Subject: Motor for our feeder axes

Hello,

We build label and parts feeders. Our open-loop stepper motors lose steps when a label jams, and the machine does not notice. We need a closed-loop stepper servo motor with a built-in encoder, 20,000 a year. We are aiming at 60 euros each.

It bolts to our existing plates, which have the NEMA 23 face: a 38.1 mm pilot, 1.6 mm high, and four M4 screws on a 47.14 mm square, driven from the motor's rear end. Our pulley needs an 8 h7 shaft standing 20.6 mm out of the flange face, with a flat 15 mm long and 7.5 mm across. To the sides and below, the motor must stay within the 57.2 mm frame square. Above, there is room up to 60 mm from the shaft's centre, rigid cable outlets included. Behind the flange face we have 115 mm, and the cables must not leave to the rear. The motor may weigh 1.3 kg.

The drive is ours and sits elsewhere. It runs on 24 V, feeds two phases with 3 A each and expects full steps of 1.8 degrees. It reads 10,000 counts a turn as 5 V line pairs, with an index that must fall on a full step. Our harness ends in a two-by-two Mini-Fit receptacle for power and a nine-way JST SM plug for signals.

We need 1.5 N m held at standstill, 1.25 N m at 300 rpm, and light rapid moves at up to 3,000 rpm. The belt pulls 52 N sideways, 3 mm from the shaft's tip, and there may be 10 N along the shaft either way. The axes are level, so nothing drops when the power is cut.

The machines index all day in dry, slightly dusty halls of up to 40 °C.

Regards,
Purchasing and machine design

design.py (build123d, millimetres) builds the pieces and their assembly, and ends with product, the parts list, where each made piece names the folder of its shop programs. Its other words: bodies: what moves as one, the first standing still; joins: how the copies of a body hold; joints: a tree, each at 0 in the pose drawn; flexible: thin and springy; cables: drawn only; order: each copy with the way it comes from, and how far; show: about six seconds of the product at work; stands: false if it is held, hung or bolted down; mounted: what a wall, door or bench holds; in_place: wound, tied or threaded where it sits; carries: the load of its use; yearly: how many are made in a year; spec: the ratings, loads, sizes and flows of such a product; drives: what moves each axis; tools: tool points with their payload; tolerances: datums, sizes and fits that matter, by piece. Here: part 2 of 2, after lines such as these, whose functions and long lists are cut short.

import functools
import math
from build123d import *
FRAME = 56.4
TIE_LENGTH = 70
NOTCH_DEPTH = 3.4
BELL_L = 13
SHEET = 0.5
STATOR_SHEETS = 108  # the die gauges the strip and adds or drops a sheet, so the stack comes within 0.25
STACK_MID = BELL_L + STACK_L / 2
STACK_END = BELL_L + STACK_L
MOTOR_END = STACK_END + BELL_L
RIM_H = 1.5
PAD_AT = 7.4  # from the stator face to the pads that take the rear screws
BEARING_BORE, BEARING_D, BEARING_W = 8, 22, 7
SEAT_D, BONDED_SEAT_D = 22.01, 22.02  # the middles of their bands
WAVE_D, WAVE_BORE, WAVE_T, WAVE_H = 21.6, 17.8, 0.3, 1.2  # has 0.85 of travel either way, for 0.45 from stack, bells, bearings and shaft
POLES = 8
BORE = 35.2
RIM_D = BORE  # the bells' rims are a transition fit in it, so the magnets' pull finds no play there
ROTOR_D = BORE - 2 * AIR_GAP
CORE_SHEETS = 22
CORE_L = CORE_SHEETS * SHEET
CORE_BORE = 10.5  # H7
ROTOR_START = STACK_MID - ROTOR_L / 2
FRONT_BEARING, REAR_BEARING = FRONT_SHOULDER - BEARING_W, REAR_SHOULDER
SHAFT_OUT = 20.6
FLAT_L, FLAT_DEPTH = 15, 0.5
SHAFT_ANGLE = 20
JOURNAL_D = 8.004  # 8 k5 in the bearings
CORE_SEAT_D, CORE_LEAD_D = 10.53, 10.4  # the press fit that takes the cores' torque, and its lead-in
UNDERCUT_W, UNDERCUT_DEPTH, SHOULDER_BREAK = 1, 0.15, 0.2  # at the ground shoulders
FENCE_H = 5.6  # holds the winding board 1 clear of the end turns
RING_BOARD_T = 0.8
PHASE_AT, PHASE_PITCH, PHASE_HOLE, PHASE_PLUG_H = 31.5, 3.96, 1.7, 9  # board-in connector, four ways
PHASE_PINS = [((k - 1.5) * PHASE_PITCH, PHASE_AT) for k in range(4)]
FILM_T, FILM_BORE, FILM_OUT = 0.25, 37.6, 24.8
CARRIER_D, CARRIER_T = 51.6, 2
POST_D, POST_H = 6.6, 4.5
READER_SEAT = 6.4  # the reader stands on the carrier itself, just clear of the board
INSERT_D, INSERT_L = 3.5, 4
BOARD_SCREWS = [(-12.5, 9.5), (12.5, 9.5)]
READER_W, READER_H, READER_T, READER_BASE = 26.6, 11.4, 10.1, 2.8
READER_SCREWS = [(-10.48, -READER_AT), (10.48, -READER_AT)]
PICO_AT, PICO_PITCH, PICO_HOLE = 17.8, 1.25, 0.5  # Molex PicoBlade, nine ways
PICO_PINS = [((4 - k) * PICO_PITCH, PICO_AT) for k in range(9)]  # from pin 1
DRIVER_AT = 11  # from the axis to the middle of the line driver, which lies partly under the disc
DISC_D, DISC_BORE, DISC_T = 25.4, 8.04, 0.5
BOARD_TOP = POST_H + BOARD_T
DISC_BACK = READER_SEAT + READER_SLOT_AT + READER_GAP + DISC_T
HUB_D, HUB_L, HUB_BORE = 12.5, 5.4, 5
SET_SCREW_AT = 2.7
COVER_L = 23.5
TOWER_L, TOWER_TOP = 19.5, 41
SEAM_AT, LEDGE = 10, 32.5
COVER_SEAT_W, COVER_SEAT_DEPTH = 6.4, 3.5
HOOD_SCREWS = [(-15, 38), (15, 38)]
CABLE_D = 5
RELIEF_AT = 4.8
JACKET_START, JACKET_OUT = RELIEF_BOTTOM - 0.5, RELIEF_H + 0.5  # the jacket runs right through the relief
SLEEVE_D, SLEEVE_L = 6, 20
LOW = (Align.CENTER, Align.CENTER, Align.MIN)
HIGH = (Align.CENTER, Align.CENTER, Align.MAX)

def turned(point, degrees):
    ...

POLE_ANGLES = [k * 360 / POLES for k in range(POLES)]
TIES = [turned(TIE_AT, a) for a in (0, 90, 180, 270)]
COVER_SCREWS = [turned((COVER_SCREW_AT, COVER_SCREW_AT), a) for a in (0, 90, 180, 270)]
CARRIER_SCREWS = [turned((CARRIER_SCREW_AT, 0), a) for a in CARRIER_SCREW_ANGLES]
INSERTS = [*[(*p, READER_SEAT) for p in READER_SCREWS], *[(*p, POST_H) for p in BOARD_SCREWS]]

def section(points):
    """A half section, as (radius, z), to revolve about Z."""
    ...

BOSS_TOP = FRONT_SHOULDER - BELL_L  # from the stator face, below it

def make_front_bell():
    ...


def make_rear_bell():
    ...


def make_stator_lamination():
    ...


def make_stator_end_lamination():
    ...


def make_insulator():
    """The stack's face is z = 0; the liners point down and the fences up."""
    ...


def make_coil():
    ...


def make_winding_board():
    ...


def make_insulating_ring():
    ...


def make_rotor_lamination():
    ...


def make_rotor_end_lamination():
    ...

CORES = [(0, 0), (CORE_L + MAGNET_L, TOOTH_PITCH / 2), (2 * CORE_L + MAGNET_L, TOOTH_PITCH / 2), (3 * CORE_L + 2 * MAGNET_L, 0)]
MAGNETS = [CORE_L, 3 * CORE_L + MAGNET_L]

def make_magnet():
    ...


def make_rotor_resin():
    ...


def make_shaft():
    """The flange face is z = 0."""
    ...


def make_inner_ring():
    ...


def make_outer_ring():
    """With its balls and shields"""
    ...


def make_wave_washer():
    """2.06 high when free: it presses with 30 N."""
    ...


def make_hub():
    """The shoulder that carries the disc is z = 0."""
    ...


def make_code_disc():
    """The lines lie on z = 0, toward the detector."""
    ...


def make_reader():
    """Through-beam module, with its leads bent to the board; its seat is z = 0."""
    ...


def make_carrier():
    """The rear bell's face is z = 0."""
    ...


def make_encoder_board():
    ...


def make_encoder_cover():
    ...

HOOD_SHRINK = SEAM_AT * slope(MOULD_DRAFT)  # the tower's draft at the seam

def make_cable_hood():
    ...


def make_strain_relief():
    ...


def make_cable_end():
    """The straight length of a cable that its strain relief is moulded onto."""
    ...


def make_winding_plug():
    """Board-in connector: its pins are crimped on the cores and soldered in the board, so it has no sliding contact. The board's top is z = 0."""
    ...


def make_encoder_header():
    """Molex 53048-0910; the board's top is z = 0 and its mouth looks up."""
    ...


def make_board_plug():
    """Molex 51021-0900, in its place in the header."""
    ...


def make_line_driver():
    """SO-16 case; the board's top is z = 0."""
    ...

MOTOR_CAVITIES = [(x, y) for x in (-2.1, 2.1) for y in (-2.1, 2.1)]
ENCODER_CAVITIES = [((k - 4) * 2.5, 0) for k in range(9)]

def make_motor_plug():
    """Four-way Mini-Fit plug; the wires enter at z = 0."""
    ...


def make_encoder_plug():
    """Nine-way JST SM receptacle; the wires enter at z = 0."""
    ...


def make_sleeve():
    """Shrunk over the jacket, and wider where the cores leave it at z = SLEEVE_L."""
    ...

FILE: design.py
def make_pan_screw(d, length, head_d, head_h, point=0.0):
    """Cross-recessed pan head; a point makes it a thread-forming screw."""
    with BuildPart() as screw:
        Cylinder(head_d / 2, head_h, align=LOW)
        fillet(screw.edges().sort_by(Axis.Z)[-1], 0.5 * head_h)
        Cylinder(d / 2, length, align=HIGH)
        chamfer(screw.edges().sort_by(Axis.Z)[0], 0.12 * d)
        for plane in (Plane.XZ, Plane.YZ):
            with BuildSketch(plane):
                Polygon((-0.28 * head_d, head_h), (-0.1 * head_d, 0.3 * head_h), (0.1 * head_d, 0.3 * head_h), (0.28 * head_d, head_h), align=None)
            extrude(amount=0.12 * d, both=True, mode=Mode.SUBTRACT)
        if point:
            revolve(section([(0.1 * d, -length), (d, -length), (d, point - length), (d / 2, point - length)]), Axis.Z, mode=Mode.SUBTRACT)
    return screw.part


def make_button_screw(d, length, head_d, head_h):
    with BuildPart() as screw:
        Cylinder(head_d / 2, head_h, align=LOW)
        fillet(screw.edges().sort_by(Axis.Z)[-1], 0.85 * head_h)
        Cylinder(d / 2, length, align=HIGH)
        chamfer(screw.edges().sort_by(Axis.Z)[0], 0.12 * d)
        with BuildSketch(Plane.XY.offset(head_h)):
            RegularPolygon(0.3 * d, 6, major_radius=False)
        extrude(amount=-0.7 * head_h, mode=Mode.SUBTRACT)
    return screw.part


def make_set_screw(d, length):
    with BuildPart() as screw:
        Cylinder(d / 2, length, align=HIGH)
        chamfer(screw.edges().sort_by(Axis.Z)[0], 0.12 * d)
        with BuildSketch():
            RegularPolygon(d / 4, 6, major_radius=False)
        extrude(amount=-d / 2, mode=Mode.SUBTRACT)
    return screw.part


def make_insert():
    with BuildPart() as insert:
        Cylinder(INSERT_D / 2, INSERT_L, align=HIGH)
        Hole(2.5 / 2)
    return insert.part


# ---------------------------------------------------------------- places

MOTOR = Plane((0, 0, FRAME / 2), x_dir=(-1, 0, 0), z_dir=(0, 1, 0)).location
ROTOR = MOTOR * Rot(0, 0, SHAFT_ANGLE)
REAR = MOTOR * Pos(0, 0, MOTOR_END)
OVER = Rot(0, 180, 0)
RING_BOARD = MOTOR * Pos(0, 0, STACK_END + FENCE_H)
RING_BOARD_TOP = RING_BOARD * Pos(0, 0, RING_BOARD_T)
BOARD_FACE = REAR * Pos(0, 0, BOARD_TOP)
READER = REAR * Pos(0, 0, READER_SEAT)
HUB = ROTOR * Pos(0, 0, MOTOR_END + DISC_BACK)
ENCODER_RELIEF, MOTOR_RELIEF = (REAR * Location((x, TOWER_TOP - HOOD_SHRINK, SEAM_AT), (-90, 0, 0)) for x in (RELIEF_AT, -RELIEF_AT))

MOTOR_KNOT = [(2, 90, 90.5), (-5, 90.5, 99), (-11, 86, 105), (-14.5, 76, 110), (-15, 61, 109), (-12, 54, 101), (-7.5, 55, 91), (-4, 61.5, 85.5),
              (-4, 75, 84), (-10, 88, 88), (-14.5, 95.5, 92), (-24.5, 107.5, 88), (-28.5, 111.5, 78.5), (-32, 110, 69.5), (-40, 99, 58.5), (-57.5, 82, 44.5)]
ENCODER_KNOT = [(-4.5, 87, 92.5), (-4, 82.5, 104), (-6, 74.5, 111), (-7.5, 62.5, 112.5), (-7, 52.5, 109), (-4.5, 47, 100), (-2, 49.5, 89), (-4.5, 63, 79.5),
                (-9, 79, 79.5), (-15, 90.5, 85.5), (-22.5, 97.5, 92), (-31.5, 111, 89.5), (-35, 116, 79), (-37.5, 113.5, 67), (-45.5, 105, 56), (-63.5, 88.5, 41)]
MOTOR_SLEEVE = Plane((-65, 74, 37.5), z_dir=(-0.58, -0.71, -0.4)).location
ENCODER_SLEEVE = Plane((-75, 78, 31), z_dir=(-0.66, -0.66, -0.36)).location
MOTOR_PLUG = Location((-75, 50.5, 26), (96, 5, -15))
ENCODER_PLUG = Location((-97, 51.5, 22), (83, -18, -105))

if __name__ == "__main__":
    stator_lamination, rotor_lamination, coil, insulator = make_stator_lamination(), make_rotor_lamination(), make_coil(), make_insulator()
    rotor_end_lamination, magnet, inner_ring, outer_ring = make_rotor_end_lamination(), make_magnet(), make_inner_ring(), make_outer_ring()
    relief, cable_end, sleeve, insert = make_strain_relief(), make_cable_end(), make_sleeve(), make_insert()
    tie_screw, hood_screw = make_pan_screw(3, TIE_LENGTH, 5.3, 1.9), make_pan_screw(2.9, 16, 5.5, 2.4, point=2.3)
    carrier_screw, board_screw = (make_pan_screw(2.5, length, 5, 2.1) for length in (6, 5))
    cover_screw, reader_screw = (make_button_screw(2.5, length, 4.7, 1.4) for length in (25, 16))
    assembly = Compound(children=[
        MOTOR * Pos(0, 0, BELL_L) * make_front_bell(),  # Front bell-1
        MOTOR * Pos(0, 0, STACK_END) * OVER * make_rear_bell(),  # Rear bell-1
        *[MOTOR * Pos(0, 0, BELL_L + k * SHEET) * stator_lamination for k in range(STATOR_SHEETS - 1)],  # Stator lamination
        MOTOR * Pos(0, 0, STACK_END - SHEET) * make_stator_end_lamination(),  # Stator end lamination-1
        MOTOR * Pos(0, 0, BELL_L) * OVER * insulator,  # Slot insulator-1
        MOTOR * Pos(0, 0, STACK_END) * insulator,  # Slot insulator-2
        *[MOTOR * Location((0, 0, STACK_MID), (0, 0, a)) * coil for a in POLE_ANGLES],  # Coil
        RING_BOARD * make_winding_board(),  # Winding board-1
        RING_BOARD_TOP * make_winding_plug(),  # Winding plug-1
        MOTOR * Pos(0, 0, STACK_END + PAD_AT - FILM_T) * make_insulating_ring(),  # Insulating ring-1
        *[MOTOR * Pos(*p, NOTCH_DEPTH) * OVER * tie_screw for p in TIES],  # Tie screw
        ROTOR * make_shaft(),  # Shaft-1
        *[ROTOR * Location((0, 0, ROTOR_START + z + k * SHEET), (0, 0, a)) * rotor_lamination for z, a in CORES for k in range(CORE_SHEETS - 1)],  # Rotor lamination
        *[ROTOR * Location((0, 0, ROTOR_START + z + CORE_L - SHEET), (0, 0, a)) * rotor_end_lamination for z, a in CORES],  # Rotor end lamination
        *[ROTOR * Pos(0, 0, ROTOR_START + z) * magnet for z in MAGNETS],  # Magnet
        ROTOR * Pos(0, 0, ROTOR_START) * make_rotor_resin(),  # Rotor resin-1
        *[ROTOR * Pos(0, 0, z) * inner_ring for z in (FRONT_BEARING, REAR_BEARING)],  # Bearing inner ring
        *[MOTOR * Pos(0, 0, z) * outer_ring for z in (FRONT_BEARING, REAR_BEARING)],  # Bearing outer ring
        MOTOR * Pos(0, 0, FRONT_BEARING - WAVE_H) * make_wave_washer(),  # Wave washer-1
        HUB * make_hub(),  # Disc hub-1
        HUB * Pos(0, 0, -DISC_T) * make_code_disc(),  # Code disc-1
        HUB * Location((0, HUB_BORE / 2 - FLAT_DEPTH + 4, SET_SCREW_AT), (-90, 0, 0)) * make_set_screw(3, 4),  # Set screw-1
        REAR * make_carrier(),  # Encoder carrier-1
        *[REAR * Pos(*p) * insert for p in INSERTS],  # Insert
        *[REAR * Pos(*p, CARRIER_T) * carrier_screw for p in CARRIER_SCREWS],  # Carrier screw
        REAR * Pos(0, 0, POST_H) * make_encoder_board(),  # Encoder board-1
        READER * make_reader(),  # Encoder reader-1
        BOARD_FACE * make_encoder_header(),  # Encoder header-1
        BOARD_FACE * Pos(0, DRIVER_AT) * make_line_driver(),  # Line driver-1
        BOARD_FACE * make_board_plug(),  # Board plug-1
        *[READER * Pos(*p, READER_T) * reader_screw for p in READER_SCREWS],  # Reader screw
        *[BOARD_FACE * Pos(*p) * board_screw for p in BOARD_SCREWS],  # Board screw
        REAR * make_encoder_cover(),  # Encoder cover-1
        *[REAR * Pos(*p, COVER_L - COVER_SEAT_DEPTH) * cover_screw for p in COVER_SCREWS],  # Cover screw
        REAR * make_cable_hood(),  # Cable hood-1
        *[REAR * Pos(*p) * OVER * hood_screw for p in HOOD_SCREWS],  # Hood screw
        *[place * relief for place in (MOTOR_RELIEF, ENCODER_RELIEF)],  # Strain relief
        MOTOR_RELIEF * cable_end,  # Motor cable-1
        ENCODER_RELIEF * cable_end,  # Encoder cable-1
        *[place * sleeve for place in (MOTOR_SLEEVE, ENCODER_SLEEVE)],  # End sleeve
        MOTOR_PLUG * make_motor_plug(),  # Motor plug-1
        ENCODER_PLUG * make_encoder_plug(),  # Encoder plug-1
    ])


def copies(piece, count):
    return [f"{piece}-{k + 1}" for k in range(count)]


def station(place, point, way):
    """A point of a cable and its direction, given in a piece's frame."""
    plane = Plane(place)
    at = plane.from_local_coords(point)
    return ["frame", [round(v, 2) for v in at], [round(v, 3) for v in (plane.from_local_coords(Vector(point) + Vector(way)) - at).normalized()]]


def jacket(relief_place, knot, sleeve_place):
    start = [station(relief_place, (0, 0, JACKET_OUT), (0, 0, 1))]
    end = [station(sleeve_place, (0, 0, z), (0, 0, 1)) for z in (0, JACKET_END)]
    way = Edge.make_spline([Vector(p) for p in (start[-1][1], *knot, end[0][1])], [Vector(start[-1][2]), Vector(end[0][2])], scale=False)
    loop = [station(Location(), p, way.tangent_at(Vector(p))) for p in knot]
    return {"d": CABLE_D, "finish": "#26262b plastic", "through": [*start, *loop, *end]}


def core(d, colour, *stations):
    return {"d": d, "finish": f"{colour} plastic", "through": list(stations)}


def one_by_one(names, way, travel):
    return [{"put": [name], "from": way, "travel": travel} for name in names]


def band(d, z, size, **more):
    """The tolerance of a diameter round the piece's axis."""
    return {"at": [d / 2, 0, z], "size": size, **more}


def bell_bands(seat_d):
    """The rim runs true to the bearing seat."""
    return {"features": [band(seat_d, BOSS_TOP - BEARING_W / 2, "JS7", position=0.02), band(RIM_D, RIM_H / 2, "js6", position=0.02)]}


JACKET_END = SLEEVE_L - 6
MOTOR_CORE_D, SIGNAL_CORE_D = 1.25, 0.9
MOTOR_LAY = [turned((1.05, 0), 195 - 90 * k) for k in range(4)]
ENCODER_LAY = [turned((1 - k // 3, 1 - k % 3), -20) for k in range(9)]
MOTOR_COLOURS = ["#e8d24a", "#c8281e", "#1e3cc8", "#141414"]  # A-, A+, B-, B+
ENCODER_COLOURS = ["#7a4220", "#e0701e", "#b8865a", "#1e3c8c", "#2a5aa8", "#8a8a8a", "#c8281e", "#1e7a3c", "#141414"]  # A+, A-, B+, B-, Z+, Z-, 5 V, ground, shield
STATOR_STACK = [*copies("Stator lamination", STATOR_SHEETS - 1), "Stator end lamination-1"]
ROTOR_SHEETS = copies("Rotor lamination", len(CORES) * (CORE_SHEETS - 1))
ROTOR_PACKS = [[*ROTOR_SHEETS[k * (CORE_SHEETS - 1):(k + 1) * (CORE_SHEETS - 1)], end] for k, end in enumerate(copies("Rotor end lamination", len(CORES)))]
ROTOR_STACK = [name for pack in ROTOR_PACKS for name in pack]
CABLE_ENDS = list(zip(("Motor cable-1", "Encoder cable-1"), copies("Strain relief", 2)))
COILS = copies("Coil", POLES)
FRONT, BACK, UP, LEFT = [0, -1, 0], [0, 1, 0], [0, 0, 1], [-1, 0, 0]
OVER_FLAT = [math.sin(math.radians(SHAFT_ANGLE)), 0, math.cos(math.radians(SHAFT_ANGLE))]
SHAFT_TIP = [0, 3 - SHAFT_OUT, FRAME / 2]

product = {
    "name": "Closed-loop stepper servo motor with encoder, NEMA 23, 1.5 N m",
    "yearly": 20000,
    "pieces": {
        "Front bell": {"folder": "front_bell", "material": "aluminium A380", "finish": "aluminium", "inside": "black paint"},
        "Rear bell": {"folder": "rear_bell", "material": "aluminium A380", "finish": "black paint"},
        # Only the outside of the stack is painted
        "Stator lamination": {"folder": "stator_lamination", "material": "electrical steel M400-50A", "finish": "black paint"},
        "Stator end lamination": {"folder": "stator_end_lamination", "material": "electrical steel M400-50A", "finish": "black paint"},
        "Rotor lamination": {"folder": "rotor_lamination", "material": "electrical steel M400-50A", "finish": "steel"},
        "Rotor end lamination": {"folder": "rotor_end_lamination", "material": "electrical steel M400-50A", "finish": "steel"},
        "Slot insulator": {"folder": "slot_insulator", "material": "PA6 V0", "finish": "white plastic"},
        # Soft wire while it is wound, varnished solid afterwards
        "Coil": {"folder": "coil", "material": "copper", "finish": "copper", "flexible": True},
        "Winding board": {"folder": "winding_board", "material": "FR4", "finish": "green plastic"},
        "Insulating ring": {"folder": "insulating_ring", "material": "PET", "finish": "#e8e4d8 plastic"},
        "Shaft": {"folder": "shaft", "material": "stainless steel 303", "finish": "stainless steel"},
        "Disc hub": {"folder": "disc_hub", "material": "brass C360", "finish": "brass"},
        "Encoder carrier": {"folder": "encoder_carrier", "material": "PBT-GF30", "finish": "black plastic"},
        "Encoder board": {"folder": "encoder_board", "material": "FR4", "finish": "green plastic"},
        "Encoder cover": {"folder": "encoder_cover", "material": "PC V0", "finish": "#5e6070 plastic"},
        "Cable hood": {"folder": "cable_hood", "material": "PC V0", "finish": "#5e6070 plastic"},
        "Strain relief": {"folder": "strain_relief", "material": "TPE", "finish": "black rubber"},
        "Magnet": {"bought": "ring magnet 30 x 10.6 x 2, neodymium N38SH, oriented along its axis, not magnetised", "material": "neodymium magnet", "finish": "nickel", "grams": 9.3},
        "Rotor resin": {"bought": "epoxy potting resin, class B", "material": "epoxy resin", "finish": "#2fa58c plastic", "grams": 4.4},
        "Bearing inner ring": {"bought": "BEARING 608"},
        "Bearing outer ring": {"bought": "BEARING 608"},
        "Wave washer": {"bought": "wave spring washer for bearing 608, 21.6 x 17.8 x 0.3, 30 N", "material": "spring steel", "finish": "bright steel", "grams": 0.277, "flexible": True},
        "Code disc": {"bought": "encoder code disc 25.4 x 8 x 0.5, chrome on glass, 1250 lines with index", "material": "glass", "finish": "clear", "grams": 0.6},
        "Encoder reader": {"bought": "through-beam optical encoder module, 3 channels, 2 x interpolation, 2500 cycles, 5 V 55 mA, to 125 C", "material": "PC", "finish": "#3a2c22 plastic", "grams": 3.5},
        "Winding plug": {"bought": "board-in crimp connector, 4 ways at 3.96, 7 A, soldered", "material": "PA6", "finish": "white plastic", "grams": 1.2},
        "Encoder header": {"bought": "Molex PicoBlade 53048-0910 header, 9 ways, 1 A, to 105 C", "material": "PA6", "finish": "#eee8d5 plastic", "grams": 0.3},
        "Line driver": {"bought": "RS-422 line driver, 4 channels, 5 V, SO-16, to 125 C", "material": "epoxy resin", "finish": "black plastic", "grams": 0.15},
        "Board plug": {"bought": "Molex PicoBlade 51021-0900 plug with crimp contacts, 1 A, to 105 C", "material": "PA6", "finish": "#eee8d5 plastic", "grams": 0.3},
        "Motor plug": {"bought": "Molex Mini-Fit 5559 plug, 2 x 2 ways at 4.2, with crimp pins, 9 A", "material": "PA6", "finish": "#ece8f0 plastic", "grams": 2.4},
        "Encoder plug": {"bought": "JST SMR-09V plug, 9 ways at 2.5, with crimp pins, 3 A", "material": "PA6", "finish": "#f2f2ea plastic", "grams": 2.6},
        # Only the length within the strain relief is a piece; the rest of each cable is among the cables
        "Motor cable": {"bought": "cable 4 x 0.34 mm2, PVC jacket 5, to 105 C", "material": "PVC", "finish": "#26262b plastic", "grams": 0.7},
        "Encoder cable": {"bought": "shielded cable 4 x 2 x 0.08 mm2, PVC jacket 5, to 105 C", "material": "PVC", "finish": "#26262b plastic", "grams": 0.6},
        "End sleeve": {"bought": "heat-shrink sleeve 8 / 4, 20 long", "material": "polyolefin", "finish": "#26262b plastic", "grams": 0.3},
        # Every screw that goes into metal has a dry locking patch on its thread
        "Tie screw": {"bought": f"motor tie screw M3 x {TIE_LENGTH}, low pan head, cross recess, class 8.8", "material": "steel", "finish": "zinc steel", "grams": 4.1,
                      "threads": [{"male": True, "d": 3, "pitch": 0.5, "from": [0, 0, 12 - TIE_LENGTH], "to": [0, 0, -TIE_LENGTH]}]},
        "Cover screw": {"bought": "ISO7380 M2.5x25"},
        "Carrier screw": {"bought": "ISO7045 M2.5x6"},
        "Board screw": {"bought": "ISO7045 M2.5x5"},
        "Reader screw": {"bought": "ISO7380 M2.5x16"},
        "Hood screw": {"bought": "TAPPING 2.9x16"},
        "Set screw": {"bought": "ISO4026 M3x4"},
        "Insert": {"bought": "INSERT M2.5x4"},
    },
    "bodies": {
        "frame": ["Front bell-1"],
        "rotor": ["Shaft-1", *ROTOR_STACK, *copies("Magnet", 2), "Rotor resin-1", *copies("Bearing inner ring", 2), "Disc hub-1", "Code disc-1", "Set screw-1"],
    },
    "joins": [
        *[[a, b, "crimp"] for pack in (STATOR_STACK, *ROTOR_PACKS) for a, b in zip(pack, pack[1:])],  # the interlocks, clinched in the die
        *[[name, "Shaft-1", "press"] for name in ROTOR_STACK[round(UNDERCUT_W / SHEET):] + copies("Bearing inner ring", 2)],
        *[[magnet, name, "glue"] for magnet, k in zip(copies("Magnet", 2), (0, 2)) for name in (ROTOR_PACKS[k][-1], ROTOR_PACKS[k + 1][0])],
        *[["Rotor resin-1", name, "glue"] for name in copies("Magnet", 2)],  # it also bonds to the cores' teeth
        ["Bearing outer ring-2", "Rear bell-1", "glue"],  # retaining compound, which sets while the wave washer holds the ring on its shoulder
        ["Winding board-1", "Slot insulator-2", "glue"],  # the winding's varnish
        *[[name, "Winding board-1", "solder"] for name in COILS + ["Winding plug-1"]],
        *[[name, "Encoder board-1", "solder"] for name in ("Encoder reader-1", "Encoder header-1", "Line driver-1")],
        *[[name, "Encoder carrier-1", "press"] for name in copies("Insert", 4)],  # knurled, and pressed in hot
        ["Code disc-1", "Disc hub-1", "glue"],
        *[[relief, cable, "overmould"] for cable, relief in CABLE_ENDS],
        ["Board plug-1", "Encoder header-1", "press"],  # held by its contacts and friction lock
    ],
    # The fits that keep the air gap open and the cores tight
    "tolerances": {
        "Front bell": bell_bands(SEAT_D),
        "Rear bell": bell_bands(BONDED_SEAT_D),
        "Shaft": {"features": [band(CORE_SEAT_D, STACK_MID, "js5"), *[band(JOURNAL_D, z + BEARING_W / 2, "js5") for z in (FRONT_BEARING, REAR_BEARING)]]},
        **{name: {"features": [{"at": [0, 0, SHEET / 2], "d": BORE, "size": "JS6"}]} for name in ("Stator lamination", "Stator end lamination")},
        **{name: {"features": [band(CORE_BORE, SHEET / 2, "H7"), {"at": [0, ROTOR_D / 2, SHEET / 2], "size": "h5"}]} for name in ("Rotor lamination", "Rotor end lamination")},
    },
    "joints": [{"name": "shaft", "type": "hinge", "on": "frame", "moves": "rotor", "at": [0, 0, FRAME / 2], "axis": FRONT}],
    # All eight coils work on both magnets' cores; at least 1.5 N m is held at rest with 3 A in both phases, 1.25 given at 300 rpm and about 0.2 at the top speed
    "drives": [{"joint": "shaft", "by": ["Coil-1", "Magnet-1"], "rated": 1.25, "peak": 1.5, "speed": 18000, "brake": False}],
    "tools": [{"on": "Shaft-1", "at": SHAFT_TIP, "payload_kg": 5.3}],  # the rated side load of 52 N as a mass
    # Supply, from the outside drive (24 V DC), which also carries the stop circuit and cuts both phases:
    #   phases A and B, 3 A each, chopped: motor plug (9 A), four cores of 0.34 mm2, winding plug (7 A, soldered), winding board, four coils in series a phase
    #   5 V, 0.2 A: encoder plug pins 7 and 8, two cores of 0.08 mm2, board plug, encoder board, reader and line driver (both to 125 C)
    #   A, B and Z: reader, line driver, three pairs on pins 1 to 6 to the drive's encoder input; the shield is pin 9
    #   There is no brake and no fan.
    "cables": [
        jacket(MOTOR_RELIEF, MOTOR_KNOT, MOTOR_SLEEVE),
        jacket(ENCODER_RELIEF, ENCODER_KNOT, ENCODER_SLEEVE),
        *[core(MOTOR_CORE_D, colour, *[station(RING_BOARD_TOP, (*pin, PHASE_PLUG_H - z), (0, 0, 1)) for z in (3, 1)],
               station(MOTOR_RELIEF, (*lay, JACKET_START), (0, 0, 1))) for colour, pin, lay in zip(MOTOR_COLOURS, PHASE_PINS, MOTOR_LAY)],
        *[core(SIGNAL_CORE_D, colour, *[station(BOARD_FACE, (x, PICO_AT + y, 1.75), (0, 1, 0)) for y in (4.2, 5.7)],
               station(ENCODER_RELIEF, (*lay, JACKET_START), (0, 0, 1))) for colour, (x, _), lay in zip(ENCODER_COLOURS, PICO_PINS, ENCODER_LAY)],
        *[core(MOTOR_CORE_D, colour, station(MOTOR_SLEEVE, (*turned((1.05, 0), 90 * k), JACKET_END), (0, 0, 1)),
               *[station(MOTOR_PLUG, (*cavity, z), (0, 0, 1)) for z in (0, 6)]) for k, (colour, cavity) in enumerate(zip(MOTOR_COLOURS, MOTOR_CAVITIES))],
        *[core(SIGNAL_CORE_D, colour, station(ENCODER_SLEEVE, (*turned((1.5, 0), 40 * k), JACKET_END), (0, 0, 1)),
               *[station(ENCODER_PLUG, (*cavity, z), (0, 0, 1)) for z in (0, 5)]) for k, (colour, cavity) in enumerate(zip(ENCODER_COLOURS, ENCODER_CAVITIES))],
    ],
    "order": [
        # The die presses the sheets of each pack together as it blanks them.
        {"group": "stator", "steps": [
            {"put": STATOR_STACK[:1]},
            *one_by_one(STATOR_STACK[1:], BACK, 3),
            {"put": ["Slot insulator-1"], "from": FRONT, "travel": 30},
            {"put": ["Slot insulator-2"], "from": BACK, "travel": 30},
            {"put": COILS, "in_place": "wound"},  # the winder draws each end into its notch, strips it and cuts it to length
            {"put": ["Winding board-1"], "from": BACK, "travel": 10}]},
        *[{"group": f"core {k + 1}", "steps": [{"put": pack[:1]}, *one_by_one(pack[1:], BACK, 3)]} for k, pack in enumerate(ROTOR_PACKS)],
        {"group": "rotor", "steps": [
            {"put": ["Shaft-1"]},
            # The shaft stands on its collar, clocked by its flat; the ram's two pins index half a tooth for the middle cores.
            *one_by_one(["@core 1", "Magnet-1", "@core 2", "@core 3", "Magnet-2", "@core 4"], BACK, 90),
            # The rotor is then ground and washed, and only after that magnetised, the two rings against each other in one fixture.
            {"put": ["Rotor resin-1"], "in_place": "poured"},
            {"put": ["Bearing inner ring-1", "Bearing outer ring-1"], "from": FRONT, "travel": 35},
            {"put": ["Bearing inner ring-2", "Bearing outer ring-2"], "from": BACK, "travel": 35}]},
        {"group": "encoder board", "steps": [
            {"put": ["Encoder board-1"]},
            {"put": ["Line driver-1"], "from": BACK, "travel": 10},
            {"put": ["Encoder header-1"], "from": BACK, "travel": 10}]},
        {"group": "code wheel", "steps": [
            {"put": ["Disc hub-1"]},
            {"put": ["Code disc-1"], "from": FRONT, "travel": 5}]},
        {"group": "encoder", "steps": [
            {"put": ["Encoder carrier-1"]},
            {"put": copies("Insert", 4), "from": BACK, "travel": 10},
            {"put": ["@encoder board"], "from": BACK, "travel": 10},
            {"put": ["Encoder reader-1"], "from": BACK, "travel": 10},  # its leads are soldered from above once it is screwed down
            {"put": copies("Reader screw", 2) + copies("Board screw", 2), "from": BACK, "travel": 20}]},
        *[{"group": f"lead {k + 1}", "steps": [{"put": [cable]}, {"put": [relief], "from": UP, "travel": 20}]} for k, (cable, relief) in enumerate(CABLE_ENDS)],
        {"put": ["Rear bell-1"]},
        {"put": ["Insulating ring-1"], "from": FRONT, "travel": 20},
        {"put": ["@stator"], "from": FRONT, "travel": 20},
        {"put": ["@rotor"], "from": FRONT, "travel": 95},
        {"put": ["Wave washer-1"], "from": FRONT, "travel": 30},
        {"put": ["Front bell-1"], "from": FRONT, "travel": 40},
        {"put": copies("Tie screw", 4), "from": FRONT, "travel": 80},
        {"put": ["@code wheel"], "from": BACK, "travel": 15},  # gripped by the hub, with its tapped hole over the flat
        {"put": ["Set screw-1"], "from": OVER_FLAT, "travel": 10},
        {"put": ["@encoder"], "from": LEFT, "travel": 45},  # along the bell's face, until its slot ends on the pilot
        {"put": copies("Carrier screw", 2), "from": BACK, "travel": 20},
        # Each cable comes ready made, with its plugs, strain relief and sleeve
        {"put": ["Winding plug-1"], "from": BACK, "travel": 12},
        {"put": ["Board plug-1"], "from": UP, "travel": 15},
        {"put": ["Encoder cover-1"], "from": BACK, "travel": 25},
        {"put": copies("Cover screw", 4), "from": BACK, "travel": 30},
        *one_by_one(["@lead 1", "@lead 2"], FRONT, 15),
        {"put": ["Cable hood-1"], "from": FRONT, "travel": 25},
        {"put": copies("Hood screw", 2), "from": FRONT, "travel": 30},
        *[{"put": [name], "from": list(Plane(place).z_dir), "travel": 25} for name, place in zip(copies("End sleeve", 2), (MOTOR_SLEEVE, ENCODER_SLEEVE))],
        {"put": ["Motor plug-1", "Encoder plug-1"], "from": FRONT, "travel": 30},
    ],
    "show": [
        {"move": {"shaft": 90}, "seconds": 0.6}, {"move": {"shaft": 180}, "seconds": 0.6}, {"move": {"shaft": 270}, "seconds": 0.6}, {"move": {"shaft": 360}, "seconds": 0.6},
        {"move": {"shaft": 1080}, "seconds": 2, "steady": True}, {"move": {"shaft": 0}, "seconds": 2},
    ],
    "stands": False,
    "mounted": ["Front bell-1"],
    "carries": [{"on": ["Shaft-1"], "newtons": 52}],
    "spec": {
        "grams": 1150,
        "mates": [["Front bell-1", "NEMA 23"]],
        "volts": 24,
        "loads": [{"joint": "shaft", "newton_metres": 1.5}, {"on": "Shaft-1", "newtons": 52, "way": [0, 0, -1], "at": SHAFT_TIP}],
    },
}
